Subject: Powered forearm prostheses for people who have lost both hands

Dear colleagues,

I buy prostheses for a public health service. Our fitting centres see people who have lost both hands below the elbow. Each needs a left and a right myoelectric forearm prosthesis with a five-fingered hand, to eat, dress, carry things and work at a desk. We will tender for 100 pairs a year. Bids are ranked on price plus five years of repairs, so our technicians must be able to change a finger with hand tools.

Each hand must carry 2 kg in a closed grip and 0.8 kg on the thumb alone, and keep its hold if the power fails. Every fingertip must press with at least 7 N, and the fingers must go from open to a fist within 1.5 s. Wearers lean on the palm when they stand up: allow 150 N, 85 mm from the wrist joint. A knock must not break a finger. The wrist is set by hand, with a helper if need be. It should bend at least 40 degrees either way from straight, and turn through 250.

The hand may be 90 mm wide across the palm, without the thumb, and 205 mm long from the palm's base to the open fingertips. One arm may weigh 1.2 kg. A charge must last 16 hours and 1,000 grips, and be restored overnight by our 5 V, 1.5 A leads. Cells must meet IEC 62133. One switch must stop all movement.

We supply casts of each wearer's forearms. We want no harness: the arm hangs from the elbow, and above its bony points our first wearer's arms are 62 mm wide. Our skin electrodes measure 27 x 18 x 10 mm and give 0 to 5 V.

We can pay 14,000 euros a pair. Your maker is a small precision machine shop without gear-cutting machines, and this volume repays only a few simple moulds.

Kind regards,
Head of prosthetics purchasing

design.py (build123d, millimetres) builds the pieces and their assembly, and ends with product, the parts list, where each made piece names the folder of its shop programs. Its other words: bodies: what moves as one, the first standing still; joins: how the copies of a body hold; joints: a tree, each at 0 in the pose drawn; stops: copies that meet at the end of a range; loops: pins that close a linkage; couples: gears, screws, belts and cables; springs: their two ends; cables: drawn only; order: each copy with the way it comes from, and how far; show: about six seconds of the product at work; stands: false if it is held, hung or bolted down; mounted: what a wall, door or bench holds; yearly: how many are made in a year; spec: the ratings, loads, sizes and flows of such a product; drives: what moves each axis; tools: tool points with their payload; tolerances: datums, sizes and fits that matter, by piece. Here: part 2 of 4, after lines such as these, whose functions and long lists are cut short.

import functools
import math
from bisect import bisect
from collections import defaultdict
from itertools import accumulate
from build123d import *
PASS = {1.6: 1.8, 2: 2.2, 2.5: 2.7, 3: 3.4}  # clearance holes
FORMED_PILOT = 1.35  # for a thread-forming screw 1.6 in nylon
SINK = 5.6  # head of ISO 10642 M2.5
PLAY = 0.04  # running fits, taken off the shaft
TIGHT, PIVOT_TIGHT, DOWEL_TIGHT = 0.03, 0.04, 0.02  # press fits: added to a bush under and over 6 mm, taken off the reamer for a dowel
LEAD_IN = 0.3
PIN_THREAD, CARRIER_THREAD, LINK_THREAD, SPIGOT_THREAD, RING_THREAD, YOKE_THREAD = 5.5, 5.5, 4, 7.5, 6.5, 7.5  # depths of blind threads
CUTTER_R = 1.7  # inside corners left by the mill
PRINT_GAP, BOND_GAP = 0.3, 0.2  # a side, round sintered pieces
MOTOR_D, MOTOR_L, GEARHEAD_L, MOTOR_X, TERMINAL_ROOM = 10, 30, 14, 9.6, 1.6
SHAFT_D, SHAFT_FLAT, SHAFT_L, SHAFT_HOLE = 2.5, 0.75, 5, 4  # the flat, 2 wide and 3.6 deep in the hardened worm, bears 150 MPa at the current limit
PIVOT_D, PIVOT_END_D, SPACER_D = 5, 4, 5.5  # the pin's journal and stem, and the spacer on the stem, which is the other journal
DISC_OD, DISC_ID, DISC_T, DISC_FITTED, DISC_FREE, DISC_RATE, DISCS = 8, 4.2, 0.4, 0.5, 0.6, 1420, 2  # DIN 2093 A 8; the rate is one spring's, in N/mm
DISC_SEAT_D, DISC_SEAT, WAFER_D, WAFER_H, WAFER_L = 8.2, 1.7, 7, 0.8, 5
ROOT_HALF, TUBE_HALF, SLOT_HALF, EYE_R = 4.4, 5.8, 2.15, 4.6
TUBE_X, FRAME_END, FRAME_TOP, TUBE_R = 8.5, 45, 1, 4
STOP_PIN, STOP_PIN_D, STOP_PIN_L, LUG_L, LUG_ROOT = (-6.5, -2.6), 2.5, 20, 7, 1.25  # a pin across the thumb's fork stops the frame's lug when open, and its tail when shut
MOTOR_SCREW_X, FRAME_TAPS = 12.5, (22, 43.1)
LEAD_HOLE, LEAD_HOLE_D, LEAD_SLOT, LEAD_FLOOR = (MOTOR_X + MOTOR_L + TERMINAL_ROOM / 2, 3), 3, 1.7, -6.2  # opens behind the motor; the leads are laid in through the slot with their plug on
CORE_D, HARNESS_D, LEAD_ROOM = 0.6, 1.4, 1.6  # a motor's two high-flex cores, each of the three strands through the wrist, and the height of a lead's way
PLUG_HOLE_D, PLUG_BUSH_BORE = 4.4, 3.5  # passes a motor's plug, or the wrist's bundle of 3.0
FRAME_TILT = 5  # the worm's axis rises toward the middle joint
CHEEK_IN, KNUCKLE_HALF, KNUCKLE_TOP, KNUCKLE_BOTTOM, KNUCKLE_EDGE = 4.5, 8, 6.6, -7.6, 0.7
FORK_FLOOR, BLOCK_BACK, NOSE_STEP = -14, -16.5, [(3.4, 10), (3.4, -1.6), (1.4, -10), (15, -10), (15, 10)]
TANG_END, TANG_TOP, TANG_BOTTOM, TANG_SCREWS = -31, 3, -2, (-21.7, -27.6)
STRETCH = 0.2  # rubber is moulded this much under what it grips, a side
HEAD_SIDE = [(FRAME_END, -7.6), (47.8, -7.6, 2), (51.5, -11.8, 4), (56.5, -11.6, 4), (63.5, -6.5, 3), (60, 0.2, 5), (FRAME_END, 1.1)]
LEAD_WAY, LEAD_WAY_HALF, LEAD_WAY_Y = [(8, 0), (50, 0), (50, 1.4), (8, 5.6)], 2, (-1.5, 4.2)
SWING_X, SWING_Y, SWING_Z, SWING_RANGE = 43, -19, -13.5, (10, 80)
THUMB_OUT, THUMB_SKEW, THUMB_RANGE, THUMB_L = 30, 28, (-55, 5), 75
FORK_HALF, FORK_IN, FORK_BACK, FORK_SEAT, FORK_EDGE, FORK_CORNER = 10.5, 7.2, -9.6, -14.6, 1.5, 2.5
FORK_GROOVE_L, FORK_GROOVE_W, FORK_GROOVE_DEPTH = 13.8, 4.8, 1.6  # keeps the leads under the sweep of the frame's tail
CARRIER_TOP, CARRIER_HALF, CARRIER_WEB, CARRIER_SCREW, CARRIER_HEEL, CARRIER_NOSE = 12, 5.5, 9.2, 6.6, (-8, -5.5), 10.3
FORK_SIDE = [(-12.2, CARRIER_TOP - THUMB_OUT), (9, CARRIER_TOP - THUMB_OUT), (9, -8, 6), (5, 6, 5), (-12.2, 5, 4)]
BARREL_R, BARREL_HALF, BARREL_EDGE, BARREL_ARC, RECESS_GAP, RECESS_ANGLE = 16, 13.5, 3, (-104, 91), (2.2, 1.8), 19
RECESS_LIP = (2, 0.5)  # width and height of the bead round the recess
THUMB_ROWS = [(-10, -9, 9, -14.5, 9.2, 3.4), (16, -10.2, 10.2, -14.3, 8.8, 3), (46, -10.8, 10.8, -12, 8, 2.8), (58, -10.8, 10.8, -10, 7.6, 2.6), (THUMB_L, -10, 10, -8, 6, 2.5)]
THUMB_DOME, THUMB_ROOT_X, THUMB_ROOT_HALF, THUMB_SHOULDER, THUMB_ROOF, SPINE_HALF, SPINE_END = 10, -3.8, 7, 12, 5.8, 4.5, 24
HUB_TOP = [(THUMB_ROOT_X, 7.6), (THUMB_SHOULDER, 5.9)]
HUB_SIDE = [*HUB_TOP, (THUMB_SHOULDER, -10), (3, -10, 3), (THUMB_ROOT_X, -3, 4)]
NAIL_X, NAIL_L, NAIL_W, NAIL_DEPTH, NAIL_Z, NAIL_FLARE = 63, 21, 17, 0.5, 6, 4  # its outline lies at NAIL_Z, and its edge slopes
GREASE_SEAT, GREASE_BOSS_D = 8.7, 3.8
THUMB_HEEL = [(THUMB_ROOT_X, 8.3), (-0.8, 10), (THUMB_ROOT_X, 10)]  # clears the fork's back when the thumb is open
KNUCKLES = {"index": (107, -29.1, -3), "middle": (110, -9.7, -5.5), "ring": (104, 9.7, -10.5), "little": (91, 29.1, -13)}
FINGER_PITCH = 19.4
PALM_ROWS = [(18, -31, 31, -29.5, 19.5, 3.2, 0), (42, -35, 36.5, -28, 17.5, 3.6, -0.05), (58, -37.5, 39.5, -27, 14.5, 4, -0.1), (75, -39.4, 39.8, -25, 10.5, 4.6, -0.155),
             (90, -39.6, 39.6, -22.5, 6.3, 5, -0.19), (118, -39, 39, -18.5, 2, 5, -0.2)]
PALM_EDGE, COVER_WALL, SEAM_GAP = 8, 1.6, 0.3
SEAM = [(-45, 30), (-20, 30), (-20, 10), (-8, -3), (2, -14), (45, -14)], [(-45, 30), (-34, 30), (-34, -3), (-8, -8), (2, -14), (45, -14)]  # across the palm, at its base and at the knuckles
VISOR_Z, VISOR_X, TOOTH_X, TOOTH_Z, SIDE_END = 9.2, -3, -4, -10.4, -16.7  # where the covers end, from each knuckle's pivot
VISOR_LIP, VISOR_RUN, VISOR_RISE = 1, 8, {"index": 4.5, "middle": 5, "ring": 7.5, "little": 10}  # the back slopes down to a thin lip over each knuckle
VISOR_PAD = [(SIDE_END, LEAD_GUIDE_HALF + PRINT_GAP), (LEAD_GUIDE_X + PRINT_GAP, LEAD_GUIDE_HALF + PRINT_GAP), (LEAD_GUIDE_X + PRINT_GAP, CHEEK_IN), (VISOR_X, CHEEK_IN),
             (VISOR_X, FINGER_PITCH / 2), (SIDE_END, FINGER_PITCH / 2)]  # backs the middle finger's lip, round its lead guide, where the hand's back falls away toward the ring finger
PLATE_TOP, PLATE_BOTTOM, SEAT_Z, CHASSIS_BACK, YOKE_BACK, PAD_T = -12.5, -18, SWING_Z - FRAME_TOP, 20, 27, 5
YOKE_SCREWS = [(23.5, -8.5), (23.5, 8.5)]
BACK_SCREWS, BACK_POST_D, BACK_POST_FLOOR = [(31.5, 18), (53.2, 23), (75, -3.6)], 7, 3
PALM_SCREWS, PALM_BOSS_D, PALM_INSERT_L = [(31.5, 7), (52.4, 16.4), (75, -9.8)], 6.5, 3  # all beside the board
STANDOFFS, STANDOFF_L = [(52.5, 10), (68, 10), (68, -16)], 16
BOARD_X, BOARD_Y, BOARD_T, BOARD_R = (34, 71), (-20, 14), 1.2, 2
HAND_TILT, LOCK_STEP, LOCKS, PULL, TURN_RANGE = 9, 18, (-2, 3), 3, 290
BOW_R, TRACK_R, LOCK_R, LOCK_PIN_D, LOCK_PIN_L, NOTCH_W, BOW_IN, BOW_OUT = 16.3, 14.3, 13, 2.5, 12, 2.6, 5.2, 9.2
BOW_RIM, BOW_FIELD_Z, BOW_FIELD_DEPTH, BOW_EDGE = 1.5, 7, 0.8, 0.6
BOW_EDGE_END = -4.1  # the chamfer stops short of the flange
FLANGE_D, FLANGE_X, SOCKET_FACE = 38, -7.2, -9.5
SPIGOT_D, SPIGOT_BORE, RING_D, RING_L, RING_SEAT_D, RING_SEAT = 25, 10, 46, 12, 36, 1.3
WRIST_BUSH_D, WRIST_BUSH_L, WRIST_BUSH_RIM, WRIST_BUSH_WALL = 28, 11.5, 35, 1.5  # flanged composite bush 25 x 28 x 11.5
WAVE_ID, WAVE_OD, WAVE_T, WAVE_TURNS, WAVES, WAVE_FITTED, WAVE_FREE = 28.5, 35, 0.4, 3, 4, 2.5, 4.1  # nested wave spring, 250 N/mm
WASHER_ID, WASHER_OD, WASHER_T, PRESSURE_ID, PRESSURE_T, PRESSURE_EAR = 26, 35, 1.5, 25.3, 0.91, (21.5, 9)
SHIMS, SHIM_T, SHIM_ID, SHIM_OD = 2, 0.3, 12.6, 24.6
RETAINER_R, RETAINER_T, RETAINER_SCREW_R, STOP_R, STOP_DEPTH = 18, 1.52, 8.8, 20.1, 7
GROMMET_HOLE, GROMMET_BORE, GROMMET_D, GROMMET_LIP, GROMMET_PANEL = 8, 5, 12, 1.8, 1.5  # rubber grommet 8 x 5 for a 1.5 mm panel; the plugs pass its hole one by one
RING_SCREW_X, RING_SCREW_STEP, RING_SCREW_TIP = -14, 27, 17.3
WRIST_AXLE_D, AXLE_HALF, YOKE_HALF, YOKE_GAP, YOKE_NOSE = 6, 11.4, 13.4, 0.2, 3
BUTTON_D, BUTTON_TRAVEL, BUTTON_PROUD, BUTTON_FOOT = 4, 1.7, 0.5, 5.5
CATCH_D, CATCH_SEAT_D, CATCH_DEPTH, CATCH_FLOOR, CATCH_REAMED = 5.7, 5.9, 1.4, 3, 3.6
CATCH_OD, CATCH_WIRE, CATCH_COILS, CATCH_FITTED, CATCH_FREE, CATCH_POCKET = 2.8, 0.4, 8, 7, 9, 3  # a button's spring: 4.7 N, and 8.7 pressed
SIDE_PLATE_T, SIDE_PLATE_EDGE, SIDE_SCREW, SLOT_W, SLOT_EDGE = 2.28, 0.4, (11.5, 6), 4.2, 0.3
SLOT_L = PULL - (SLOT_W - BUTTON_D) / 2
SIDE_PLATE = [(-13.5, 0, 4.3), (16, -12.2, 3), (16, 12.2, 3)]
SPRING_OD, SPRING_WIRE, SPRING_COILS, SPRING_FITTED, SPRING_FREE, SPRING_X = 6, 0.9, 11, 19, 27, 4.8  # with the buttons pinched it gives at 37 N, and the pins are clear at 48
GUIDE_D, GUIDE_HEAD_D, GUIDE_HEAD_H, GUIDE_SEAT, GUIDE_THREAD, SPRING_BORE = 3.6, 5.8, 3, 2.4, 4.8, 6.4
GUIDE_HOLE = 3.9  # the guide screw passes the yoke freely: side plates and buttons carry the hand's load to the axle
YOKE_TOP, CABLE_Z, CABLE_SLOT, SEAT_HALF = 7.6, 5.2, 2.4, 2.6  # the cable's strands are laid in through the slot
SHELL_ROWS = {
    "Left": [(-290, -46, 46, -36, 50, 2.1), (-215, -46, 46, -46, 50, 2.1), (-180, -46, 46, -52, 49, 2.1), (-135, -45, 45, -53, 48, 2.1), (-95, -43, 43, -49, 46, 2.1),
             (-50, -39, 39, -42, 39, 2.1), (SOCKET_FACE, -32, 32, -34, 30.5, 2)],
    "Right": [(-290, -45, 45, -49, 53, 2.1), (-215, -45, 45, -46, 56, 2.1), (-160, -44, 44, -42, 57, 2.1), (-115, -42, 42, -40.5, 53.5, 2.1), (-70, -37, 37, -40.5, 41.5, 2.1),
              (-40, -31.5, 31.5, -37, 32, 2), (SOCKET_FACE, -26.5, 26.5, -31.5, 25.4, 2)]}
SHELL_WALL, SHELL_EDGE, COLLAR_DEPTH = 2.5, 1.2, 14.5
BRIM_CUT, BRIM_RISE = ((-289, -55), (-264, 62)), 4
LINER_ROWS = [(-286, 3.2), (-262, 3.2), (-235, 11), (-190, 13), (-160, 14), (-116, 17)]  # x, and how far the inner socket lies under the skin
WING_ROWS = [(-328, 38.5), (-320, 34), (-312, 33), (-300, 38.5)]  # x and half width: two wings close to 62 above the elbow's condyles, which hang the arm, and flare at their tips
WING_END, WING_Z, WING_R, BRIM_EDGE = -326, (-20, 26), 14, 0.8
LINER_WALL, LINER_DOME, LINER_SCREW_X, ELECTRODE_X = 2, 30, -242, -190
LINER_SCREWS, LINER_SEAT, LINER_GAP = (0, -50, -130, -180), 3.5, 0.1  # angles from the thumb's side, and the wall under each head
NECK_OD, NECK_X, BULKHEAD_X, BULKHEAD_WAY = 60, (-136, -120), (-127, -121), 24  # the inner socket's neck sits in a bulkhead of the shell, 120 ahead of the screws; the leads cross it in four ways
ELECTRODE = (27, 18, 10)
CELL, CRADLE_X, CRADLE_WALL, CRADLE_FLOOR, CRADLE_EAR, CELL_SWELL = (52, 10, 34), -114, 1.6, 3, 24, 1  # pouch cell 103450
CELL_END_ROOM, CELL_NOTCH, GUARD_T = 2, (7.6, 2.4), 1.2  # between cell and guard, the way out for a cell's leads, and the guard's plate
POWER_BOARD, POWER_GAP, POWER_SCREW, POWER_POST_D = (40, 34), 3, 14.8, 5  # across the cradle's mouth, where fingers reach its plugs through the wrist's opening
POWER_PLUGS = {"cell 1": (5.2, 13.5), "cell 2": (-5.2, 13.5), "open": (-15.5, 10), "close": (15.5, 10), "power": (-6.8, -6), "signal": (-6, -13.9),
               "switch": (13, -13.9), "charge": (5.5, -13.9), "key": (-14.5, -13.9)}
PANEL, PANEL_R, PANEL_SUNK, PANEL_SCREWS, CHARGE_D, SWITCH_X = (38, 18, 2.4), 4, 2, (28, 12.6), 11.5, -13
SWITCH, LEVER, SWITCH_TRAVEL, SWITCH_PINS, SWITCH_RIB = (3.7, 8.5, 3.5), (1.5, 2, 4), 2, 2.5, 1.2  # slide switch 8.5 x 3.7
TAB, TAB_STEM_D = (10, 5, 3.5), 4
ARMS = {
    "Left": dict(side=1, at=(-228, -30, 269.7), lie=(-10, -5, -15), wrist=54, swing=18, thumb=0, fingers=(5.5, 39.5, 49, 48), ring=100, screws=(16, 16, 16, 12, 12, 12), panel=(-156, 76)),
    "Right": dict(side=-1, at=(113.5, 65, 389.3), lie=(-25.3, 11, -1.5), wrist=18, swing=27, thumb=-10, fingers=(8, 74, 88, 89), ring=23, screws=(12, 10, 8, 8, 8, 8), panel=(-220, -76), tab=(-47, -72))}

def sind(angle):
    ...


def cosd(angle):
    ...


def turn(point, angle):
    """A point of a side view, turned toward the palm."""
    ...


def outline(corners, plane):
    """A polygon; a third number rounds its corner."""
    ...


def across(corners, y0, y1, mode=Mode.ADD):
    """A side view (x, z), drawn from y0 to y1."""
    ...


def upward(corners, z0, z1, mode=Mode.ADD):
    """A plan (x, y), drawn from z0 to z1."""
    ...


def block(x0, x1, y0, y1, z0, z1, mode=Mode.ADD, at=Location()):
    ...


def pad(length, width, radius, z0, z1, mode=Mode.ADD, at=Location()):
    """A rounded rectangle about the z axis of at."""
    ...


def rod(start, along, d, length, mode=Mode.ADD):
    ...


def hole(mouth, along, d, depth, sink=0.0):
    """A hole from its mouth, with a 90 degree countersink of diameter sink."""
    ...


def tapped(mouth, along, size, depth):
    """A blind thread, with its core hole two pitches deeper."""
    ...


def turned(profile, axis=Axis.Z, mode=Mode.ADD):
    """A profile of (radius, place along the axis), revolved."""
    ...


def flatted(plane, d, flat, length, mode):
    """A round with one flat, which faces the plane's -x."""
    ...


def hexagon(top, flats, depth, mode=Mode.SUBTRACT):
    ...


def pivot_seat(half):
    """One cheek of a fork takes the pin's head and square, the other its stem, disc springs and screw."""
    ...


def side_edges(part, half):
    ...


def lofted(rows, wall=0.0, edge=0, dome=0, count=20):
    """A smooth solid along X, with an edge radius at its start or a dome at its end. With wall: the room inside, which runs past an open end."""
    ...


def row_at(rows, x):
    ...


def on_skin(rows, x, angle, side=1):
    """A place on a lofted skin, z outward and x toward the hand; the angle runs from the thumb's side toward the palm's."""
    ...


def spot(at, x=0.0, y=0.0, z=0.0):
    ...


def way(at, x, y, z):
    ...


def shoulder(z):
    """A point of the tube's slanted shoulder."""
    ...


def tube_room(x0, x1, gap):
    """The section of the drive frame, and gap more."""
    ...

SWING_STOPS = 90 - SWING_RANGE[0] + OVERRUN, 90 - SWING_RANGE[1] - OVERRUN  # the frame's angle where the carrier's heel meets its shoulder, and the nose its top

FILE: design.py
CARRIER_SIDE = [(-CARRIER_HALF, CARRIER_TOP), (-CARRIER_HALF, 0, 8), *(turn(shoulder(z), SWING_STOPS[0]) for z in CARRIER_HEEL), (CARRIER_HALF, -CARRIER_HALF, 2),
                (*turn((CARRIER_HALF, FRAME_TOP), SWING_STOPS[1]), CUTTER_R), turn((CARRIER_NOSE, FRAME_TOP), SWING_STOPS[1]), (CARRIER_NOSE, 1.5), (CARRIER_HALF, 5, 4.5), (CARRIER_HALF, CARRIER_TOP)]
FORK_HOLES = [(i * CARRIER_SCREW * cosd(THUMB_SKEW), k * CARRIER_SCREW * sind(THUMB_SKEW)) for i in (1, -1) for k in (1, -1)]  # one diagonal for each hand


def on_carrier(side):
    """The thumb's fork on its carrier."""
    return Pos(0, 0, THUMB_OUT) * Rot(0, 0, side * (90 - THUMB_SKEW))


def make_thumb_carrier():
    with BuildPart() as carrier:
        across(CARRIER_SIDE, -FORK_HALF, FORK_HALF)
        block(-10, CARRIER_NOSE + 1, -CHEEK_IN, CHEEK_IN, -10, CARRIER_WEB, Mode.SUBTRACT)
        pivot_seat(FORK_HALF)
        for side in (1, -1):
            tapped((0, side * CARRIER_SCREW, CARRIER_TOP), (0, 0, -1), 2.5, CARRIER_THREAD)
        hole((0, 0, CARRIER_TOP), (0, 0, -1), PLUG_HOLE_D, CARRIER_TOP - CARRIER_WEB)
    return carrier.part


def make_thumb_fork():
    with BuildPart() as fork:
        across(FORK_SIDE, -FORK_HALF, FORK_HALF)
        fillet(side_edges(fork, FORK_HALF), FORK_EDGE)
        upward([(FORK_BACK, -FORK_IN, FORK_CORNER), (15, -FORK_IN), (15, FORK_IN), (FORK_BACK, FORK_IN, FORK_CORNER)], FORK_SEAT, 10, Mode.SUBTRACT)
        pivot_seat(FORK_HALF)
        hole((STOP_PIN[0], FORK_HALF, STOP_PIN[1]), (0, -1, 0), STOP_PIN_D - DOWEL_TIGHT, 2 * FORK_HALF)
        for x, y in FORK_HOLES:
            hole((x, y, FORK_SEAT), (0, 0, -1), PASS[2.5], 5, SINK)
        with BuildSketch(Plane.XY.offset(FORK_SEAT)):
            SlotOverall(FORK_GROOVE_L, FORK_GROOVE_W, rotation=90)
        extrude(amount=-FORK_GROOVE_DEPTH, mode=Mode.SUBTRACT)
        hole((0, 0, FORK_SEAT), (0, 0, -1), PLUG_HOLE_D, 5)
    return fork.part


def carrier_cover(side):
    inner, ledge = BARREL_R - COVER_WALL, CARRIER_TOP - COVER_WALL
    with BuildPart() as room:
        rod((0, COVER_WALL - BARREL_HALF, 0), (0, 1, 0), 2 * inner, 2 * (BARREL_HALF - COVER_WALL))
        fillet(room.edges().filter_by(GeomType.CIRCLE), BARREL_EDGE - COVER_WALL)
        block(-20, 20, -20, 20, ledge, 20, Mode.SUBTRACT)
    with BuildPart() as cover:
        rod((0, -BARREL_HALF, 0), (0, 1, 0), 2 * BARREL_R, 2 * BARREL_HALF)
        fillet(cover.edges().filter_by(GeomType.CIRCLE), BARREL_EDGE)
        across([(30 * sind(a), 30 * cosd(a)) for a in (BARREL_ARC[1], 135, 180, 225, BARREL_ARC[0])] + [(0, 0)], -20, 20, Mode.SUBTRACT)
        add(room.part, mode=Mode.SUBTRACT)
        block(-CARRIER_HALF - BOND_GAP, CARRIER_HALF + BOND_GAP, -FORK_HALF - BOND_GAP, FORK_HALF + BOND_GAP, 0, 20, Mode.SUBTRACT)
        block(FORK_SIDE[0][0] - PRINT_GAP, 30, -FORK_HALF - PRINT_GAP, FORK_HALF + PRINT_GAP, CARRIER_TOP - THUMB_OUT, 0, Mode.SUBTRACT, on_carrier(side))
    return cover.part


def make_left_carrier_cover():
    return carrier_cover(1)


def make_right_carrier_cover():
    return carrier_cover(-1)


def thumb_spine():
    """The hub's tongue under the rubber, and the boss that the rubber is buttoned over."""
    across([(TUBE_X, FRAME_TOP), (SPINE_END, FRAME_TOP), (SPINE_END, 4), HUB_TOP[1], (TUBE_X, HUB_TOP[1][1])], -SPINE_HALF, SPINE_HALF)
    rod((0, 0, THUMB_ROOF), (0, 0, 1), GREASE_BOSS_D, GREASE_SEAT - THUMB_ROOF)


def thumb_corners():
    """Clear the fork's round corners."""
    for side in (1, -1):
        upward([(THUMB_ROOT_X, side * (THUMB_ROOT_HALF - 1)), (-1, side * THUMB_ROOT_HALF), (THUMB_ROOT_X, side * THUMB_ROOT_HALF)], THUMB_ROOF, 15, Mode.SUBTRACT)


def make_thumb_hub():
    """Sits astride the frame on the pivot pin, centres it in the fork, and roofs the wheel; its screw shuts the grease hole."""
    inside = TUBE_HALF + BOND_GAP
    with BuildPart() as hub:
        across(HUB_SIDE, -THUMB_ROOT_HALF, THUMB_ROOT_HALF)
        across([(-15, -15), (15, -15), (15, FRAME_TOP), (TUBE_X, FRAME_TOP), (TUBE_X, 4), (4, THUMB_ROOF), (-15, THUMB_ROOF)], -inside, inside, Mode.SUBTRACT)
        for side in (1, -1):  # room for the frame's lug
            across([(1, THUMB_ROOF), (-2.3, LUG_L - 0.2), (-15, LUG_L - 0.2), (-15, THUMB_ROOF)], *sorted((side * GREASE_BOSS_D / 2, side * (ROOT_HALF + PRINT_GAP))), Mode.SUBTRACT)
        thumb_corners()
        thumb_spine()
        block(0, SPINE_END, -LEAD_WAY_HALF, LEAD_WAY_HALF + 1, 0, FRAME_TOP + 1.9, Mode.SUBTRACT)
        for side, d in ((-1, PIVOT_D), (1, SPACER_D)):
            hole((0, 0, 0), (0, side, 0), d + 2 * BOND_GAP, 10)
        hole((0, 0, GREASE_SEAT), (0, 0, -1), FORMED_PILOT, 4)
    return hub.part


def thumb_skin():
    body = Rot(0, FRAME_TILT, 0) * lofted(THUMB_ROWS, dome=THUMB_DOME, count=24)
    with BuildPart() as nail:
        for k in (-1, 1):
            with BuildSketch(Plane(Rot(0, FRAME_TILT, 0) * Pos(NAIL_X, 0, (1 + k) * NAIL_Z))):
                Ellipse(NAIL_L / 2 + k * NAIL_FLARE, NAIL_W / 2 + k * NAIL_FLARE)
        loft()
        add(Pos(0, 0, -NAIL_DEPTH) * body, mode=Mode.SUBTRACT)
    with BuildPart() as skin:
        add(body)
        add(nail.part, mode=Mode.SUBTRACT)
        across([*HUB_TOP, (THUMB_SHOULDER, -20), (-15, -20), (-15, 15), (THUMB_ROOT_X, 15)], -15, 15, Mode.SUBTRACT)
        across(THUMB_HEEL, -15, 15, Mode.SUBTRACT)
        thumb_corners()
        for side in (1, -1):
            upward([(-15, side * THUMB_ROOT_HALF), (THUMB_SHOULDER, side * THUMB_ROOT_HALF), (THUMB_SHOULDER + 6, side * 12), (-15, side * 12)], -20, 15, Mode.SUBTRACT)
    return skin.part


def thumb_room():
    with BuildPart() as room:
        add(tube_room(TUBE_X, THUMB_L, -STRETCH))
        across([(0, -20), (FRAME_END, -20), (FRAME_END, HEAD_SIDE[2][1]), *HEAD_SIDE[3:], (0, HEAD_SIDE[-1][1])], -TUBE_HALF, TUBE_HALF, Mode.INTERSECT)
        block(TUBE_X, SPINE_END, -SPINE_HALF, SPINE_HALF, 0, FRAME_TOP)
        block(TUBE_X, LEAD_HOLE[0] + LEAD_HOLE_D / 2, *LEAD_WAY_Y, 0, FRAME_TOP + LEAD_ROOM)
        across([*HUB_TOP, (THUMB_SHOULDER, 0), (THUMB_ROOT_X, 0)], -SPINE_HALF, SPINE_HALF)
        thumb_spine()
        rod((0, 0, GREASE_SEAT), (0, 0, 1), GREASE_BOSS_D, 1)
    return room.part


def make_thumb_shell():
    """Rubber, pulled over hub, frame and finger head; the nail is moulded in."""
    with BuildPart() as shell:
        add(thumb_skin())
        add(thumb_room(), mode=Mode.SUBTRACT)
    return shell.part


# ---- Palm: drawn for the left hand, mirrored for the right ----

def mirrored(piece):
    with BuildPart() as other:
        add(piece)
        mirror(about=Plane.XZ, mode=Mode.REPLACE)
    return other.part


def lane(name):
    """The strip of the palm that belongs to a finger."""
    y = KNUCKLES[name][1]
    return (y - FINGER_PITCH / 2 if name != "index" else -50), (y + FINGER_PITCH / 2 if name != "little" else 50)


PAD_FRONT = BLOCK_BACK - CUTTER_R - 0.2
CHASSIS_PLAN = [(CHASSIS_BACK, -YOKE_HALF, 2), (YOKE_BACK, -YOKE_HALF, 1), (YOKE_BACK, -1.5, 3), (58, -1.5, 3), (58, -15, 4), (73, -24, 3), (73, -33.5, 2),
                (KNUCKLES["index"][0] + PAD_FRONT, -33.5, 2), (KNUCKLES["index"][0] + PAD_FRONT, -17.4, CUTTER_R), (KNUCKLES["middle"][0] + PAD_FRONT, -17.4, 1),
                (KNUCKLES["middle"][0] + PAD_FRONT, 0, 1), (KNUCKLES["ring"][0] + PAD_FRONT, 0, CUTTER_R), (KNUCKLES["ring"][0] + PAD_FRONT, FINGER_PITCH, 1),
                (KNUCKLES["little"][0] + PAD_FRONT, FINGER_PITCH, CUTTER_R), (KNUCKLES["little"][0] + PAD_FRONT, 32.5, 2), (58, 32.5, 3), (52, 27.5, 4), (34, 27.5, 5), (CHASSIS_BACK, YOKE_HALF, 3)]
INDEX_STEP, INDEX_FLOOR = [(60, -50), (100, -50), (100, -13.2), (78, -13.2, 2.5), (78, -24, 2.5), (60, -24)], -11  # the underside rises here to follow the palm
SWING_SCREWS = [(SWING_X, SWING_Y + x) for x in FRAME_TAPS]


def pad_z(name):
    return KNUCKLES[name][2] + TANG_BOTTOM


@functools.cache
def make_left_chassis():
    top, low = pad_z("index"), pad_z("little") - PAD_T
    with BuildPart() as chassis:
        upward(CHASSIS_PLAN, low, top)
        with BuildPart(mode=Mode.SUBTRACT):
            block(0, 100, -FINGER_PITCH, 50, pad_z("middle"), top)
            upward([(0, -50), (72.5, -50), (72.5, -FINGER_PITCH), (78.7, -FINGER_PITCH, CUTTER_R), (78.7, 0), (100, 0), (100, 50), (0, 50)], PLATE_TOP, top)
            upward([(57, FINGER_PITCH, CUTTER_R), (100, FINGER_PITCH), (100, 50), (57, 50)], pad_z("little"), top)
            block(0, YOKE_BACK, -50, 50, SEAT_Z, top)
            block(SWING_X - TUBE_HALF - PLAY, SWING_X + TUBE_HALF + PLAY, -50, 50, SEAT_Z, top)
            upward([(0, -50), (100, -50), (100, FINGER_PITCH - 3), (56, FINGER_PITCH - 3), (56, 50), (0, 50)], low, PLATE_BOTTOM)
            upward(INDEX_STEP, low, INDEX_FLOOR)
        for d, places in ((2.5, [(x + u, y) for x, y, _ in KNUCKLES.values() for u in TANG_SCREWS] + STANDOFFS + BACK_SCREWS), (PASS[2], SWING_SCREWS + PALM_SCREWS), (PASS[3], YOKE_SCREWS)):
            for x, y in places:
                hole((x, y, top), (0, 0, -1), d, top - low)
    return chassis.part


def make_right_chassis():
    return mirrored(make_left_chassis())


@functools.cache
def palm_skin(wall=0.0):
    return lofted(PALM_ROWS, wall, edge=PALM_EDGE, count=30)


def palm_side(gap):
    """All that lies on the palm cover's side of the seam."""
    with BuildPart() as side:
        loft([outline([*((y + gap, z + gap) for y, z in seam), (45 + gap, -45), (-45 + gap, -45)], Plane.YZ.offset(x)) for x, seam in zip((10, 75), SEAM)], ruled=True)
        extrude(side.faces().sort_by(Axis.X)[-1], amount=50, dir=(1, 0, 0))
    return side.part


@functools.cache
def palm_shell():
    """Both covers in one."""
    with BuildPart() as room:
        add(palm_skin(COVER_WALL))
        for name, (x, y, z) in KNUCKLES.items():
            y0, y1 = lane(name)
            block(x + BLOCK_BACK, 130, y0, y1, -40, 30, Mode.SUBTRACT)
            block(x + BLOCK_BACK, 130, y0 - COVER_WALL, y1 + COVER_WALL, -40, z + KNUCKLE_BOTTOM, Mode.SUBTRACT)
    with BuildPart() as fingers:
        for name, (x, y, z) in KNUCKLES.items():
            at, (y0, y1) = Pos(x, 0, z), lane(name)
            block(TANG_END - PRINT_GAP, 0, y - KNUCKLE_HALF - PRINT_GAP, y + KNUCKLE_HALF + PRINT_GAP, TANG_BOTTOM - PRINT_GAP, TANG_TOP + PRINT_GAP, at=at)
            block(BLOCK_BACK - 2, 0, y - KNUCKLE_HALF - PRINT_GAP, y + KNUCKLE_HALF + PRINT_GAP, KNUCKLE_BOTTOM - PRINT_GAP, KNUCKLE_TOP + PRINT_GAP, at=at)
            block(SIDE_END, 40, y0, y1, KNUCKLE_BOTTOM - PRINT_GAP, VISOR_Z, at=at)
            visor = (VISOR_X, 0), (40, 0), (40, 30), (VISOR_X - VISOR_RUN, 30), (VISOR_X - VISOR_RUN, VISOR_Z + VISOR_RISE[name]), (VISOR_X, VISOR_Z + VISOR_LIP)
            across([(x + u, z + v) for u, v in visor], y0, y1)
            block(TOOTH_X, 40, y0, y1, -30, 0, at=at)
            block(FORK_FLOOR - 1, 40, y0 if name == "index" else y - TUBE_HALF - 0.5, y + TUBE_HALF + 0.5, -30, 0, at=at)
            block(FORK_FLOOR - 1, 40, y0, y1, -30, TOOTH_Z, at=at)
    swing = Pos(SWING_X, SWING_Y, SWING_Z) * Rot(90 + RECESS_ANGLE, 0, 0)
    recess = 2 * (BARREL_HALF + RECESS_GAP[0]), 2 * (BARREL_R + RECESS_GAP[1]), BARREL_EDGE + RECESS_GAP[1]
    with BuildPart() as lip:
        pad(recess[0] + 2 * RECESS_LIP[0], recess[1] + 2 * RECESS_LIP[0], recess[2] + RECESS_LIP[0], -8, 30, at=swing)
        add(palm_skin(-RECESS_LIP[1]), mode=Mode.INTERSECT)
    with BuildPart() as shell:
        add(palm_skin())
        add(lip.part)
        add(room.part, mode=Mode.SUBTRACT)
        add(fingers.part, mode=Mode.SUBTRACT)
        pad(*recess, -8, 30, Mode.SUBTRACT, swing)  # the thumb's recess
        block(10, CHASSIS_BACK + 1, -YOKE_HALF - PRINT_GAP, YOKE_HALF + PRINT_GAP, SEAT_Z - PRINT_GAP, YOKE_TOP + PRINT_GAP, Mode.SUBTRACT)
    return shell.part


@functools.cache
def make_left_palm_cover():
    with BuildPart() as bosses:
        for x, y in PALM_SCREWS:
            rod((x, y, PLATE_BOTTOM), (0, 0, -1), PALM_BOSS_D, 15)
        add(palm_skin(COVER_WALL / 2), mode=Mode.INTERSECT)
    with BuildPart() as cover:
        add(palm_shell())
        add(palm_side(-SEAM_GAP / 2), mode=Mode.INTERSECT)
        add(bosses.part)
        for x, y in PALM_SCREWS:
            hole((x, y, PLATE_BOTTOM), (0, 0, -1), 3, PALM_INSERT_L + 1)  # for a heat-set insert M2
    return cover.part

@functools.cache
def make_left_back_cover():
    knuckle_x, knuckle_y, knuckle_z = KNUCKLES["middle"]
    with BuildPart() as posts:
        for x, y in BACK_SCREWS:
            rod((x, y, PLATE_TOP), (0, 0, 1), BACK_POST_D, 40)
        add(palm_skin(COVER_WALL / 2), mode=Mode.INTERSECT)
    with BuildPart() as cover:
        add(palm_shell())
        add(palm_side(SEAM_GAP / 2), mode=Mode.SUBTRACT)
        add(posts.part)
        upward([(knuckle_x + u, knuckle_y + v) for u, v in VISOR_PAD], knuckle_z + VISOR_Z - VISOR_LIP, knuckle_z + VISOR_Z)
        for x, y in BACK_SCREWS:
            hole((x, y, PLATE_TOP), (0, 0, 1), PASS[2.5] + 0.1, 40)
            hole((x, y, PLATE_TOP + BACK_POST_FLOOR), (0, 0, 1), 5, 40)
    return cover.part


def make_right_palm_cover():
    return mirrored(make_left_palm_cover())


def make_right_back_cover():
    return mirrored(make_left_back_cover())


BOARD_MID = (BOARD_Y[0] + BOARD_Y[1]) / 2
BOARD_HOLES = sorted({(x, side * (y - BOARD_MID)) for x, y in STANDOFFS for side in (1, -1)})  # symmetric: one board serves both hands


def make_control_board():
    with BuildPart() as board:
        pad(BOARD_X[1] - BOARD_X[0], BOARD_Y[1] - BOARD_Y[0], BOARD_R, 0, BOARD_T, at=Pos(sum(BOARD_X) / 2, 0, 0))
        for x, y in BOARD_HOLES:
            hole((x, y, 0), (0, 0, 1), PASS[2.5], BOARD_T)
    return board.part


# ---- Wrist ----

WAVE_X = SOCKET_FACE - RING_L + RING_SEAT - WAVE_FITTED
RETAINER_X = WAVE_X - PRESSURE_T - WASHER_T
SPIGOT_END, SPIGOT_R, FLANGE_BACK = RETAINER_X + SHIMS * SHIM_T, (SPIGOT_D - PLAY) / 2, SOCKET_FACE - RING_SEAT + WRIST_BUSH_WALL
BOW_TURNED = [(SPIGOT_BORE / 2, SPIGOT_END), (SPIGOT_R - 0.5, SPIGOT_END), (SPIGOT_R, SPIGOT_END + 0.5), (SPIGOT_R, FLANGE_BACK), (FLANGE_D / 2, FLANGE_BACK), (FLANGE_D / 2, FLANGE_X), (SPIGOT_BORE / 2, FLANGE_X)]
RETAINER_HOLES = [(RETAINER_SCREW_R * cosd(a), RETAINER_SCREW_R * sind(a)) for a in range(45, 360, 90)]
LOCK_ANGLES = [k * LOCK_STEP for k in range(LOCKS[0], LOCKS[1] + 1)]


def bow_cheek():
    with BuildSketch(Plane.XZ) as cheek:
        Circle(BOW_R)
        with Locations((-BOW_R, 0)):
            Rectangle(2 * BOW_R, 2 * BOW_R, mode=Mode.SUBTRACT)
        with Locations((FLANGE_X / 2, 0)):
            Rectangle(-FLANGE_X, 2 * BOW_R)
        with BuildSketch(mode=Mode.SUBTRACT):  # the track that the pulled pins run on
            Polygon((0, 0), *[turn((2 * BOW_R, 0), a) for a in LOCK_ANGLES[::-1]], align=None)
            Circle(TRACK_R, mode=Mode.SUBTRACT)
        for angle in LOCK_ANGLES:
            with Locations(turn((LOCK_R + 3, 0), angle)):
                SlotCenterToCenter(6, NOTCH_W, rotation=-angle, mode=Mode.SUBTRACT)
    return cheek.sketch


def bow_field(angle):
    """A field sunk into a cheek, from the flange to that angle; a rim stays round the cheek's horn."""
    r, up, back = BOW_R - BOW_RIM, -math.copysign(1, angle), FLANGE_X + BOW_RIM
    return [(back, up * BOW_FIELD_Z, CUTTER_R), (back, up * r, CUTTER_R), (r * math.tan(math.radians(45 - abs(angle) / 2)), up * r, 3),
            (*turn((r, 0), angle), CUTTER_R), (*turn((BOW_FIELD_Z / abs(sind(angle)), 0), angle), CUTTER_R)]


BOW_FIELDS = bow_field(LOCK_ANGLES[0] - LOCK_STEP), bow_field(LOCK_ANGLES[-1] + LOCK_STEP)


def make_wrist_bow():
    with BuildPart() as bow:
        extrude(bow_cheek(), amount=BOW_OUT, both=True)
        chamfer([edge for edge in side_edges(bow, BOW_OUT) if math.hypot((edge @ 0.5).X, (edge @ 0.5).Z) > BOW_R - 0.01], BOW_EDGE)
        block(FLANGE_X, BOW_EDGE_END, -BOW_OUT, BOW_OUT, -BOW_R, BOW_R)
        block(FLANGE_X, 20, -BOW_IN, BOW_IN, -20, 20, Mode.SUBTRACT)
        turned(BOW_TURNED, Axis.X)
        for side in (1, -1):
            hole((0, side * BOW_OUT, 0), (0, -side, 0), WRIST_AXLE_D, BOW_OUT, WRIST_AXLE_D + 2 * LEAD_IN)
            for field in BOW_FIELDS:
                across(field, *sorted((side * (BOW_OUT - BOW_FIELD_DEPTH), side * BOW_OUT)), Mode.SUBTRACT)
        hole((SPIGOT_END, 0, 0), (1, 0, 0), SHIM_ID, GROMMET_LIP)
        for y, z in RETAINER_HOLES:
            tapped((SPIGOT_END, y, z), (1, 0, 0), 2.5, SPIGOT_THREAD)
    return bow.part


RING_OUTSIDE = [(RING_D / 2 - 0.5, 0), (RING_D / 2, -0.5), (RING_D / 2, -RING_L)]
RING_FRONT = [(RING_SEAT_D / 2, 0), (RING_SEAT_D / 2, -RING_SEAT), (WRIST_BUSH_D / 2 + WRIST_BUSH_WALL, -RING_SEAT), (WRIST_BUSH_D / 2, -RING_SEAT - WRIST_BUSH_WALL)]  # seat of the bush
RING_BACK = [(RING_SEAT_D / 2, -RING_L), (RING_SEAT_D / 2, RING_SEAT - RING_L), (WRIST_BUSH_D / 2, RING_SEAT - RING_L)]  # seat of the wave spring
RING_SCREWS = [group + k * RING_SCREW_STEP for group in (0, 180) for k in (-1, 0, 1)]


def make_wrist_ring():
    with BuildPart() as ring:
        turned(RING_OUTSIDE + RING_BACK + RING_FRONT[::-1])
        for a in RING_SCREWS:
            tapped((RING_D / 2 * cosd(a), RING_D / 2 * sind(a), RING_SCREW_X - SOCKET_FACE), (-cosd(a), -sind(a), 0), 2.5, RING_THREAD)
        hole((0, STOP_R, -RING_L), (0, 0, 1), LOCK_PIN_D - DOWEL_TIGHT, STOP_DEPTH)
    return ring.part


def make_retainer():
    """Holds the bow in the ring and rubs on the friction washer; its lug meets the stop pin."""
    lug = (360 - TURN_RANGE) / 2 - math.degrees(math.asin(LOCK_PIN_D / 2 / STOP_R))
    with BuildPart() as retainer:
        with BuildSketch():
            Circle(STOP_R + 1.2)
            Polygon((0, 0), (-30 * sind(lug), -30 * cosd(lug)), (30 * sind(lug), -30 * cosd(lug)), align=None, mode=Mode.INTERSECT)
            Circle(RETAINER_R)
            Circle(GROMMET_HOLE / 2, mode=Mode.SUBTRACT)
            with Locations(*RETAINER_HOLES):
                Circle(PASS[2.5] / 2, mode=Mode.SUBTRACT)
        extrude(amount=RETAINER_T)
    return retainer.part


def make_pressure_plate():
    """Carries the friction washer on the wave spring; its forked ear slides on the stop pin."""
    with BuildPart() as plate:
        with BuildSketch():
            Circle(PRESSURE_EAR[0])
            Rectangle(PRESSURE_EAR[1], 30, align=(Align.CENTER, Align.MIN), mode=Mode.INTERSECT)
            Circle(RETAINER_R)
            with Locations((0, STOP_R + 2)):
                SlotCenterToCenter(4, NOTCH_W, rotation=90, mode=Mode.SUBTRACT)
            Circle(PRESSURE_ID / 2, mode=Mode.SUBTRACT)
        extrude(amount=PRESSURE_T)
    return plate.part


def make_shim():
    with BuildPart() as shim:
        add(ring_of(SHIM_ID, SHIM_OD, SHIM_T))
        for x, y in RETAINER_HOLES:
            hole((x, y, 0), (0, 0, 1), PASS[2.5], SHIM_T)
    return shim.part


def make_friction_washer():
    return ring_of(WASHER_ID, WASHER_OD, WASHER_T)


WRIST_R, BUTTON_R, CATCH_IN, CATCH_OUT = (WRIST_AXLE_D - PLAY) / 2, (BUTTON_D - PLAY) / 2, AXLE_HALF + BUTTON_TRAVEL, YOKE_HALF + CATCH_DEPTH
BUTTON_TOP = YOKE_HALF + SIDE_PLATE_T + BUTTON_PROUD + BUTTON_TRAVEL
BUTTON = [(0, BUTTON_FOOT), (BUTTON_R - LEAD_IN / 2, BUTTON_FOOT), (BUTTON_R, BUTTON_FOOT + LEAD_IN), (BUTTON_R, CATCH_IN), (CATCH_D / 2, CATCH_IN), (CATCH_D / 2, CATCH_OUT - LEAD_IN),
          (CATCH_D / 2 - LEAD_IN, CATCH_OUT), (BUTTON_D / 2, CATCH_OUT), (BUTTON_D / 2, BUTTON_TOP - LEAD_IN), (BUTTON_D / 2 - LEAD_IN, BUTTON_TOP), (0, BUTTON_TOP)]
WRIST_AXLE = [(0, AXLE_HALF), (WRIST_R - LEAD_IN, AXLE_HALF), (WRIST_R, AXLE_HALF - LEAD_IN)]
WRIST_AXLE += [(r, -z) for r, z in WRIST_AXLE[::-1]]
GUIDE_HEAD = SPRING_X + SPRING_FITTED
GUIDE = [(0, GUIDE_SEAT - GUIDE_THREAD), (0.95, GUIDE_SEAT - GUIDE_THREAD), (1.25, GUIDE_SEAT - GUIDE_THREAD + LEAD_IN), (1.25, GUIDE_SEAT - 1.1), (0.95, GUIDE_SEAT - 1.1), (0.95, GUIDE_SEAT),
         ((GUIDE_D - PLAY) / 2, GUIDE_SEAT), ((GUIDE_D - PLAY) / 2, GUIDE_HEAD), (GUIDE_HEAD_D / 2, GUIDE_HEAD), (GUIDE_HEAD_D / 2, GUIDE_HEAD + GUIDE_HEAD_H), (0, GUIDE_HEAD + GUIDE_HEAD_H)]
GUIDE_SLOT = (0.8, 1.2)


def make_wrist_axle():
    with BuildPart() as axle:
        turned(WRIST_AXLE)
        block(GUIDE_SEAT, 5, -5, 5, -SEAT_HALF, SEAT_HALF, Mode.SUBTRACT)  # seat of the guide screw
        hole((5, 0, 0), (-1, 0, 0), 2.5, 10)
        for side in (1, -1):
            hole((0, 0, side * AXLE_HALF), (0, 0, -side), BUTTON_D, AXLE_HALF - CATCH_REAMED, BUTTON_D + LEAD_IN)
            hole((0, 0, side * AXLE_HALF), (0, 0, -side), BUTTON_D - 0.2, AXLE_HALF - CATCH_FLOOR)
    return axle.part


def make_wrist_button():
    with BuildPart() as button:
        turned(BUTTON)
        hole((0, 0, CATCH_FLOOR), (0, 0, 1), CATCH_POCKET, CATCH_FITTED)
    return button.part


def make_button_spring():
    return ring_of(CATCH_OD - 2 * CATCH_WIRE, CATCH_OD, CATCH_FITTED)


def make_guide_screw():
    top = GUIDE_HEAD + GUIDE_HEAD_H
    with BuildPart() as screw:
        turned(GUIDE)
        block(-5, 5, -GUIDE_SLOT[0] / 2, GUIDE_SLOT[0] / 2, top - GUIDE_SLOT[1], top, Mode.SUBTRACT)
    return screw.part


def make_lock_spring():
    with BuildPart() as spring:
        turned([(SPRING_OD / 2 - SPRING_WIRE, 0), (SPRING_OD / 2, 0), (SPRING_OD / 2, SPRING_FITTED), (SPRING_OD / 2 - SPRING_WIRE, SPRING_FITTED)])
    return spring.part


YOKE_SIDE = [(YOKE_NOSE, -4.4), (9, -9.3, 2), turn((17, SEAT_Z), -HAND_TILT), turn((YOKE_BACK, SEAT_Z), -HAND_TILT), (*turn((YOKE_BACK, YOKE_TOP), -HAND_TILT), 1), (*turn((10.3, YOKE_TOP), -HAND_TILT), 2), (YOKE_NOSE, 4.4)]
YOKE_TAPS = [((turn((x, SEAT_Z), -HAND_TILT)[0], y, turn((x, SEAT_Z), -HAND_TILT)[1]), (-sind(HAND_TILT), 0, cosd(HAND_TILT))) for x, y in YOKE_SCREWS]
YOKE_CABLE = spot(Rot(0, -HAND_TILT, 0), YOKE_BACK, 0, CABLE_Z), (-cosd(HAND_TILT), 0, -sind(HAND_TILT))


def make_wrist_yoke():
    with BuildPart() as yoke:
        across(YOKE_SIDE, -YOKE_HALF, YOKE_HALF)
        for side in (1, -1):
            block(0, BOW_R + 2 * YOKE_GAP, side * (BOW_IN - YOKE_GAP), side * (BOW_OUT + YOKE_GAP), -20, 20, Mode.SUBTRACT)
            for z in (SIDE_SCREW[1], -SIDE_SCREW[1]):
                hole((SIDE_SCREW[0], side * YOKE_HALF, z), (0, -side, 0), 2.5, YOKE_HALF - BOW_OUT)
        hole((LOCK_R, -YOKE_HALF, 0), (0, 1, 0), LOCK_PIN_D - DOWEL_TIGHT, 2 * YOKE_HALF)  # each pin is held on both sides of its cheek
        hole((SPRING_X, 0, 0), (1, 0, 0), SPRING_BORE, 30)
        hole((0, 0, 0), (1, 0, 0), GUIDE_HOLE, 30)
        hole(*YOKE_CABLE, PLUG_HOLE_D, YOKE_BACK)
        block(0, YOKE_BACK, -CABLE_SLOT / 2, CABLE_SLOT / 2, CABLE_Z, YOKE_TOP, Mode.SUBTRACT, Rot(0, -HAND_TILT, 0))
        for mouth, along in YOKE_TAPS:
            tapped(mouth, along, 3, YOKE_THREAD)
    return yoke.part


def make_wrist_plate():
    with BuildPart() as plate:
        upward(SIDE_PLATE, 0, SIDE_PLATE_T)
        chamfer(plate.edges().group_by(Axis.Z)[-1], SIDE_PLATE_EDGE)
        with BuildSketch():
            with Locations((-SLOT_L / 2, 0)):
                SlotCenterToCenter(SLOT_L, SLOT_W)
        extrude(amount=SIDE_PLATE_T, mode=Mode.SUBTRACT)
        chamfer(plate.faces().sort_by(Axis.Z)[-1].inner_wires()[0].edges(), SLOT_EDGE)
        hole((0, 0, 0), (0, 0, 1), CATCH_SEAT_D, CATCH_DEPTH)
        hole((LOCK_R, 0, 0), (0, 0, 1), LOCK_PIN_D + 0.1, SIDE_PLATE_T)
        for side in (1, -1):
            hole((SIDE_SCREW[0], side * SIDE_SCREW[1], SIDE_PLATE_T), (0, 0, -1), PASS[2.5], SIDE_PLATE_T, SINK)
    return plate.part


# ---- Forearm ----

PANEL_HOLES = [(i * PANEL_SCREWS[0] / 2, k * PANEL_SCREWS[1] / 2) for i in (1, -1) for k in (1, -1)]
PANEL_COUNTERBORE = 1.2


def panel_at(arm):
    return on_skin(SHELL_ROWS[arm], *ARMS[arm]["panel"], ARMS[arm]["side"]) * Pos(0, 0, -PANEL_SUNK)


def tab_at(arm):
    return on_skin(SHELL_ROWS[arm], *ARMS[arm]["tab"], ARMS[arm]["side"]) * Pos(0, 0, -0.4)


def ring_at(arm):
    """The ring in its shell; its X axis points at the middle screw of a group."""
    side, angle = ARMS[arm]["side"], ARMS[arm]["ring"]
    return Plane((SOCKET_FACE, 0, 0), x_dir=(0, -side * cosd(angle), -sind(angle)), z_dir=(1, 0, 0)).location


def ring_screws(arm):
    """Each is so long that its head lies flush with the shell."""
    return [ring_at(arm) * Rot(0, 0, a) * Pos(RING_SCREW_TIP + length, 0, RING_SCREW_X - SOCKET_FACE) * Rot(0, 90, 0) for a, length in zip(RING_SCREWS, ARMS[arm]["screws"])]


def liner_rows(arm):
    """No section is wider than the shell's mouth, through which the socket goes in."""
    mouth, rows = SHELL_ROWS[arm][0], []
    for x, under in LINER_ROWS:
        _, y0, y1, z0, z1, n, _ = row_at(SHELL_ROWS[arm], max(x, mouth[0]))
        rows.append((x, y0 + under, y1 - under, max(z0 + under, mouth[3] + LINER_ROWS[0][1]), min(z1 - under, mouth[4] - LINER_ROWS[0][1]), n))
    return [(x, -half, half, *rows[0][3:]) for x, half in WING_ROWS] + rows


def liner_screws(arm):
    """Where the heads bear on the shell."""
    skins = [on_skin(SHELL_ROWS[arm], LINER_SCREW_X, angle) for angle in LINER_SCREWS]
    return [Plane(spot(at, z=-1), x_dir=(1, 0, 0), z_dir=(0, *tuple(way(at, 0, 0, 1))[1:])).location for at in skins]


def electrodes(arm):
    """The face of each electrode on the skin, z away from the limb."""
    _, _, half, z0, z1, *_ = row_at(liner_rows(arm), ELECTRODE_X)
    return [Plane((ELECTRODE_X, side * (half - LINER_WALL - 1.5), (z0 + z1) / 2), x_dir=(1, 0, 0), z_dir=(0, side, 0)).location for side in (1, -1)]


def cradle_at(arm):
    row = liner_rows(arm)[-1]
    return Pos(CRADLE_X, 0, (row[3] + row[4]) / 2)


def brim_x(z):
    (x0, z0), (x1, z1) = BRIM_CUT
    return x0 + (x1 - x0) * (z - z0) / (z1 - z0)


def trim_line(arm):
    """What is cut from the inner socket's mouth, in side view."""
    row, (bottom, top) = liner_rows(arm)[0], (z for _, z in BRIM_CUT)
    low, high = ((row[3] + row[4]) / 2 + z for z in WING_Z)
    return [(brim_x(bottom) - BRIM_RISE, bottom), (brim_x(low) - BRIM_RISE, low, WING_R), (WING_END, low, WING_R), (WING_END, high, WING_R),
            (brim_x(high) - BRIM_RISE, high, WING_R), (brim_x(top) - BRIM_RISE, top), (-350, top), (-350, bottom)]


def forearm_shell(arm):
    rows, panel, axis = SHELL_ROWS[arm], panel_at(arm), cradle_at(arm).position.Z
    with BuildPart() as room:
        add(lofted(rows, SHELL_WALL))
        block(SOCKET_FACE - COLLAR_DEPTH, 0, -60, 60, -60, 60, Mode.SUBTRACT)
        pad(PANEL[0] + 3, PANEL[1] + 3, PANEL_R, -4.5, 5, Mode.SUBTRACT, panel)
        for at in liner_screws(arm):
            rod(spot(at, z=-LINER_SEAT), way(at, 0, 0, 1), 12, 7, Mode.SUBTRACT)
        for quarter in range(0, 360, 90):
            block(*BULKHEAD_X, BULKHEAD_WAY / 2, 70, BULKHEAD_WAY / 2, 70, Mode.SUBTRACT, Pos(0, 0, axis) * Rot(quarter, 0, 0))
    with BuildPart() as shell:
        add(lofted(rows))
        fillet(shell.faces().sort_by(Axis.X)[-1].edges(), SHELL_EDGE)
        add(room.part, mode=Mode.SUBTRACT)
        across([*BRIM_CUT, (-320, BRIM_CUT[1][1]), (-320, BRIM_CUT[0][1])], -60, 60, Mode.SUBTRACT)
        hole((BULKHEAD_X[0], 0, axis), (1, 0, 0), NECK_OD + PRINT_GAP, BULKHEAD_X[1] - BULKHEAD_X[0], NECK_OD + 2.5)
        hole((SOCKET_FACE, 0, 0), (-1, 0, 0), RING_D + 2 * BOND_GAP, RING_L, RING_D + 1.2)
        hole((SOCKET_FACE, 0, 0), (-1, 0, 0), RING_D - 2, COLLAR_DEPTH + 1)
        for at, head, d, depth in [(at, 6.2, PASS[2.5] + 0.1, 12) for at in ring_screws(arm)] + [(at, 6.2, PASS[3], LINER_SEAT + 1) for at in liner_screws(arm)]:
            hole(at.position, way(at, 0, 0, 1), head, 6)
            hole(at.position, way(at, 0, 0, -1), d, depth)
        pad(PANEL[0] + 2 * PRINT_GAP, PANEL[1] + 2 * PRINT_GAP, PANEL_R + PRINT_GAP, 0, 6, Mode.SUBTRACT, panel)
        pad(20, 14, 3, -6, 1, Mode.SUBTRACT, panel)
        block(SWITCH_X - SWITCH[0] / 2 - BOND_GAP - SWITCH_RIB - PRINT_GAP, 0, -SWITCH[1] / 2 - PRINT_GAP, SWITCH[1] / 2 + PRINT_GAP, -6, 1, Mode.SUBTRACT, panel)
        for x, y in PANEL_HOLES:
            hole(spot(panel, x, y), way(panel, 0, 0, -1), FORMED_PILOT, 6)
        if "tab" in ARMS[arm]:
            pad(TAB[0] + 1, TAB[1] + 1, 1.5, 0, 3, Mode.SUBTRACT, tab_at(arm))
            hole(tab_at(arm).position, way(tab_at(arm), 0, 0, -1), TAB_STEM_D + 2 * BOND_GAP, 5)
    return shell.part


def make_left_shell():
    return forearm_shell("Left")


def make_right_shell():
    return forearm_shell("Right")


def inner_socket(arm):
    """Takes the residual limb."""
    rows, cradle, boss = liner_rows(arm), cradle_at(arm), -LINER_SEAT - LINER_GAP
    with BuildPart() as socket:
        add(lofted(rows, dome=LINER_DOME, count=36))
        rod((NECK_X[0], 0, cradle.position.Z), (1, 0, 0), NECK_OD, NECK_X[1] - NECK_X[0])
        for side in (1, -1):
            rod(spot(cradle, z=side * CRADLE_EAR), (-1, 0, 0), 9, 12)
        for at in liner_screws(arm):
            rod(spot(at, z=boss), way(at, 0, 0, -1), 9, 9)
        for at in electrodes(arm):
            pad(ELECTRODE[0] + 4, ELECTRODE[1] + 4, 5, 0, 8, at=at)
        add(lofted(rows, LINER_WALL, dome=LINER_DOME, count=36), mode=Mode.SUBTRACT)
        across(trim_line(arm), -60, 60, Mode.SUBTRACT)
        fillet([edge for edge in socket.edges() if edge.center().X < BRIM_CUT[1][0] and edge.length > 2 * LINER_WALL], BRIM_EDGE)
        for at in electrodes(arm):
            pad(ELECTRODE[0] + 2 * BOND_GAP, ELECTRODE[1] + 2 * BOND_GAP, 3 + BOND_GAP, -4, 9, Mode.SUBTRACT, at)
        for side in (1, -1):
            hole(spot(cradle, z=side * CRADLE_EAR), (-1, 0, 0), 4, 6)  # for heat-set inserts M3
        for at in liner_screws(arm):
            hole(spot(at, z=boss), way(at, 0, 0, -1), 4, 5)
    return socket.part


def make_left_inner_socket():
    return inner_socket("Left")


def make_right_inner_socket():
    return inner_socket("Right")


CRADLE_L, CRADLE_HALF, CRADLE_H = CRADLE_FLOOR + CELL[0] + CELL_END_ROOM, 1.5 * CRADLE_WALL + CELL[1] + CELL_SWELL, CELL[2] / 2 + 0.5 + CRADLE_WALL


def make_cell_cradle():
    """Two bays on one web, to which the cells are taped."""
    with BuildPart() as cradle:
        pad(2 * CRADLE_H, 2 * CRADLE_HALF, 2, 0, CRADLE_L, at=Rot(0, 90, 0))
        pad(2 * CRADLE_EAR + 10, 10, 4.5, 0, CRADLE_FLOOR, at=Rot(0, 90, 0))
        for side in (1, -1):
            block(CRADLE_FLOOR - 0.5, CRADLE_L, side * CRADLE_WALL / 2, side * (CRADLE_HALF - CRADLE_WALL), CRADLE_WALL - CRADLE_H, CRADLE_H - CRADLE_WALL, Mode.SUBTRACT)
            pad(36, 22, 5, CRADLE_WALL, CRADLE_HALF + 1, Mode.SUBTRACT, Pos(CRADLE_L / 2, 0, 0) * Rot(side * 90, 0, 0))
            hole((0, 0, side * CRADLE_EAR), (1, 0, 0), PASS[3], CRADLE_FLOOR)
            u = side * POWER_PLUGS["cell 1"][0]
            block(CRADLE_L - CELL_NOTCH[1], CRADLE_L, u - CELL_NOTCH[0] / 2, u + CELL_NOTCH[0] / 2, -CRADLE_H, CRADLE_H, Mode.SUBTRACT)
            post = (CRADLE_L, side * POWER_SCREW, 0), (-1, 0, 0)
            rod(*post, POWER_POST_D, 9)
            hole(*post, FORMED_PILOT, 6)
    return cradle.part


def make_cell_guard():
    """Shuts the cradle's bays, and keeps the cells from the solder tails of the power board, which stands on its two posts and two ledges."""
    with BuildPart() as guard:
        pad(2 * CRADLE_HALF, 2 * CRADLE_H, 2, 0, GUARD_T)
        for side in (1, -1):
            post = (side * POWER_SCREW, 0, 0), (0, 0, 1)
            rod(*post, POWER_POST_D, GUARD_T + POWER_GAP)
            hole(*post, PASS[2], GUARD_T + POWER_GAP)
            ledge = side * (POWER_BOARD[1] - GUARD_T) / 2
            block(-CRADLE_HALF, CRADLE_HALF, ledge - GUARD_T / 2, ledge + GUARD_T / 2, 0, GUARD_T + POWER_GAP)
    return guard.part


def make_power_board():
    """Fuse, load switch and balancing charger, and a keyed plug for every lead in the forearm."""
    with BuildPart() as board:
        pad(*POWER_BOARD, BOARD_R, 0, BOARD_T)
        for side in (1, -1):
            hole((side * POWER_SCREW, 0, 0), (0, 0, 1), PASS[2], BOARD_T)
    return board.part


def make_switch_plate():
    with BuildPart() as plate:
        pad(*PANEL[:2], PANEL_R, 0, PANEL[2])
        chamfer(plate.edges().group_by(Axis.Z)[-1], 0.5)
        hole((0, 0, 0), (0, 0, 1), CHARGE_D - 1.4 + 2 * BOND_GAP, PANEL[2])
        block(SWITCH_X - LEVER[0] / 2 - 0.5, SWITCH_X + LEVER[0] / 2 + 0.5, -(LEVER[1] + SWITCH_TRAVEL) / 2 - 0.5, (LEVER[1] + SWITCH_TRAVEL) / 2 + 0.5, 0, PANEL[2], Mode.SUBTRACT)
        for side in (1, -1):  # the switch is bonded between two ribs
            wall = SWITCH_X + side * (SWITCH[0] / 2 + BOND_GAP)
            block(wall, wall + side * SWITCH_RIB, -SWITCH[1] / 2, SWITCH[1] / 2, -SWITCH[2], 0)
        for x, y in PANEL_HOLES:
            hole((x, y, 0), (0, 0, 1), PASS[1.6], PANEL[2])
            hole((x, y, PANEL[2]), (0, 0, -1), 3.5, PANEL_COUNTERBORE)
    return plate.part


# ---- Bought parts ----

def make_gearmotor():
    r = MOTOR_D / 2 - 0.015
    with BuildPart() as motor:
        turned([(SHAFT_D / 2 + 0.02, -3), (SHAFT_D / 2 + 0.02, 0), (r, 0), (r, -GEARHEAD_L), (r - 0.2, -GEARHEAD_L - 0.2),
                (r, -GEARHEAD_L - 0.4), (r, -MOTOR_L), (0, -MOTOR_L), (0, -3)])
    return motor.part


def make_motor_shaft():
    with BuildPart() as shaft:
        rod((0, 0, -2.95), (0, 0, 1), SHAFT_D, 2.95)
        flatted(Plane.XY, SHAFT_D - 0.02, SHAFT_FLAT - 0.01, SHAFT_L, Mode.ADD)
    return shaft.part


def ring_of(bore, outside, length):
    with BuildPart() as ring:
        turned([(bore / 2, 0), (outside / 2, 0), (outside / 2, length), (bore / 2, length)])
    return ring.part


def make_screw(kind, d, length):
    """The head bears on z = 0; a countersunk head and a set screw end there."""
    r, tip = d / 2, 0.12 * d
    head = {"ISO4762": lambda: [(r, 0), ((h := {1.6: 1.5, 2: 1.9, 2.5: 2.25, 3: 2.75}[d]), 0), (h, 0.9 * d), (h - 0.1 * d, d), (0, d)],
            "ISO10642": lambda: [(r, r - SINK / 2), (SINK / 2, 0), (0, 0)],
            "ISO7380": lambda: [(r, 0), (0.94 * d, 0), (0.94 * d, 0.1 * d), (0.75 * d, 0.35 * d), (0.4 * d, 0.55 * d), (0, 0.55 * d)],
            "ISO7045": lambda: [(r, 0), (d, 0), (d, 0.35 * d), (0.62 * d, 0.8 * d), (0, 0.8 * d)],
            "wafer": lambda: [(r, 0), (WAFER_D / 2, 0), (WAFER_D / 2, WAFER_H - 0.2), (WAFER_D / 2 - 0.2, WAFER_H), (0, WAFER_H)],
            "ISO4026": lambda: [(r, 0), (0, 0)]}[kind]()
    with BuildPart() as screw:
        turned([(0, -length), (r - tip, -length), (r, tip - length), *head])
        if kind == "ISO7045":
            with Locations((0, 0, head[-1][1])):
                Box(d, 0.25 * d, d, mode=Mode.SUBTRACT)
                Box(0.25 * d, d, d, mode=Mode.SUBTRACT)
        else:
            hexagon(head[-1][1], {"ISO4762": 0.8, "ISO4026": 0.45}.get(kind, 0.6) * d, (0.28 if kind == "wafer" else 0.42) * d)
    return screw.part


def make_disc_spring():
    rise = DISC_FITTED - DISC_T
    with BuildPart() as spring:
        turned([(DISC_OD / 2, 0), (DISC_OD / 2, DISC_T), (DISC_ID / 2, DISC_FITTED), (DISC_ID / 2, rise)])
    return spring.part


def make_dowel(d, length):
    with BuildPart() as dowel:
        turned([(0, 0), (0.4 * d, 0), (d / 2, 0.1 * d), (d / 2, length - 0.1 * d), (0.4 * d, length), (0, length)])
    return dowel.part


def make_insert(d, length):
    with BuildPart() as insert:
        turned([(d / 2, 0), (d / 2 + 0.5, 0), (d / 2 + 0.5, -length), (d / 2, -length)])
    return insert.part


def make_standoff():
    with BuildPart() as standoff:
        hexagon(STANDOFF_L, 4, STANDOFF_L, Mode.ADD)
        rod((0, 0, 0), (0, 0, -1), 2.5, 5)
        hole((0, 0, STANDOFF_L), (0, 0, -1), 2.5, 6)
    return standoff.part


def make_wrist_bush():
    bore, r, wall, end = SPIGOT_D / 2, WRIST_BUSH_D / 2, WRIST_BUSH_WALL, WRIST_BUSH_WALL - WRIST_BUSH_L
    with BuildPart() as bush:
        turned([(bore, end), (r - 0.2, end), (r, end + 0.6), (r, 0), (WRIST_BUSH_RIM / 2, 0), (WRIST_BUSH_RIM / 2, wall), (bore, wall, 0.9 * wall)])
    return bush.part
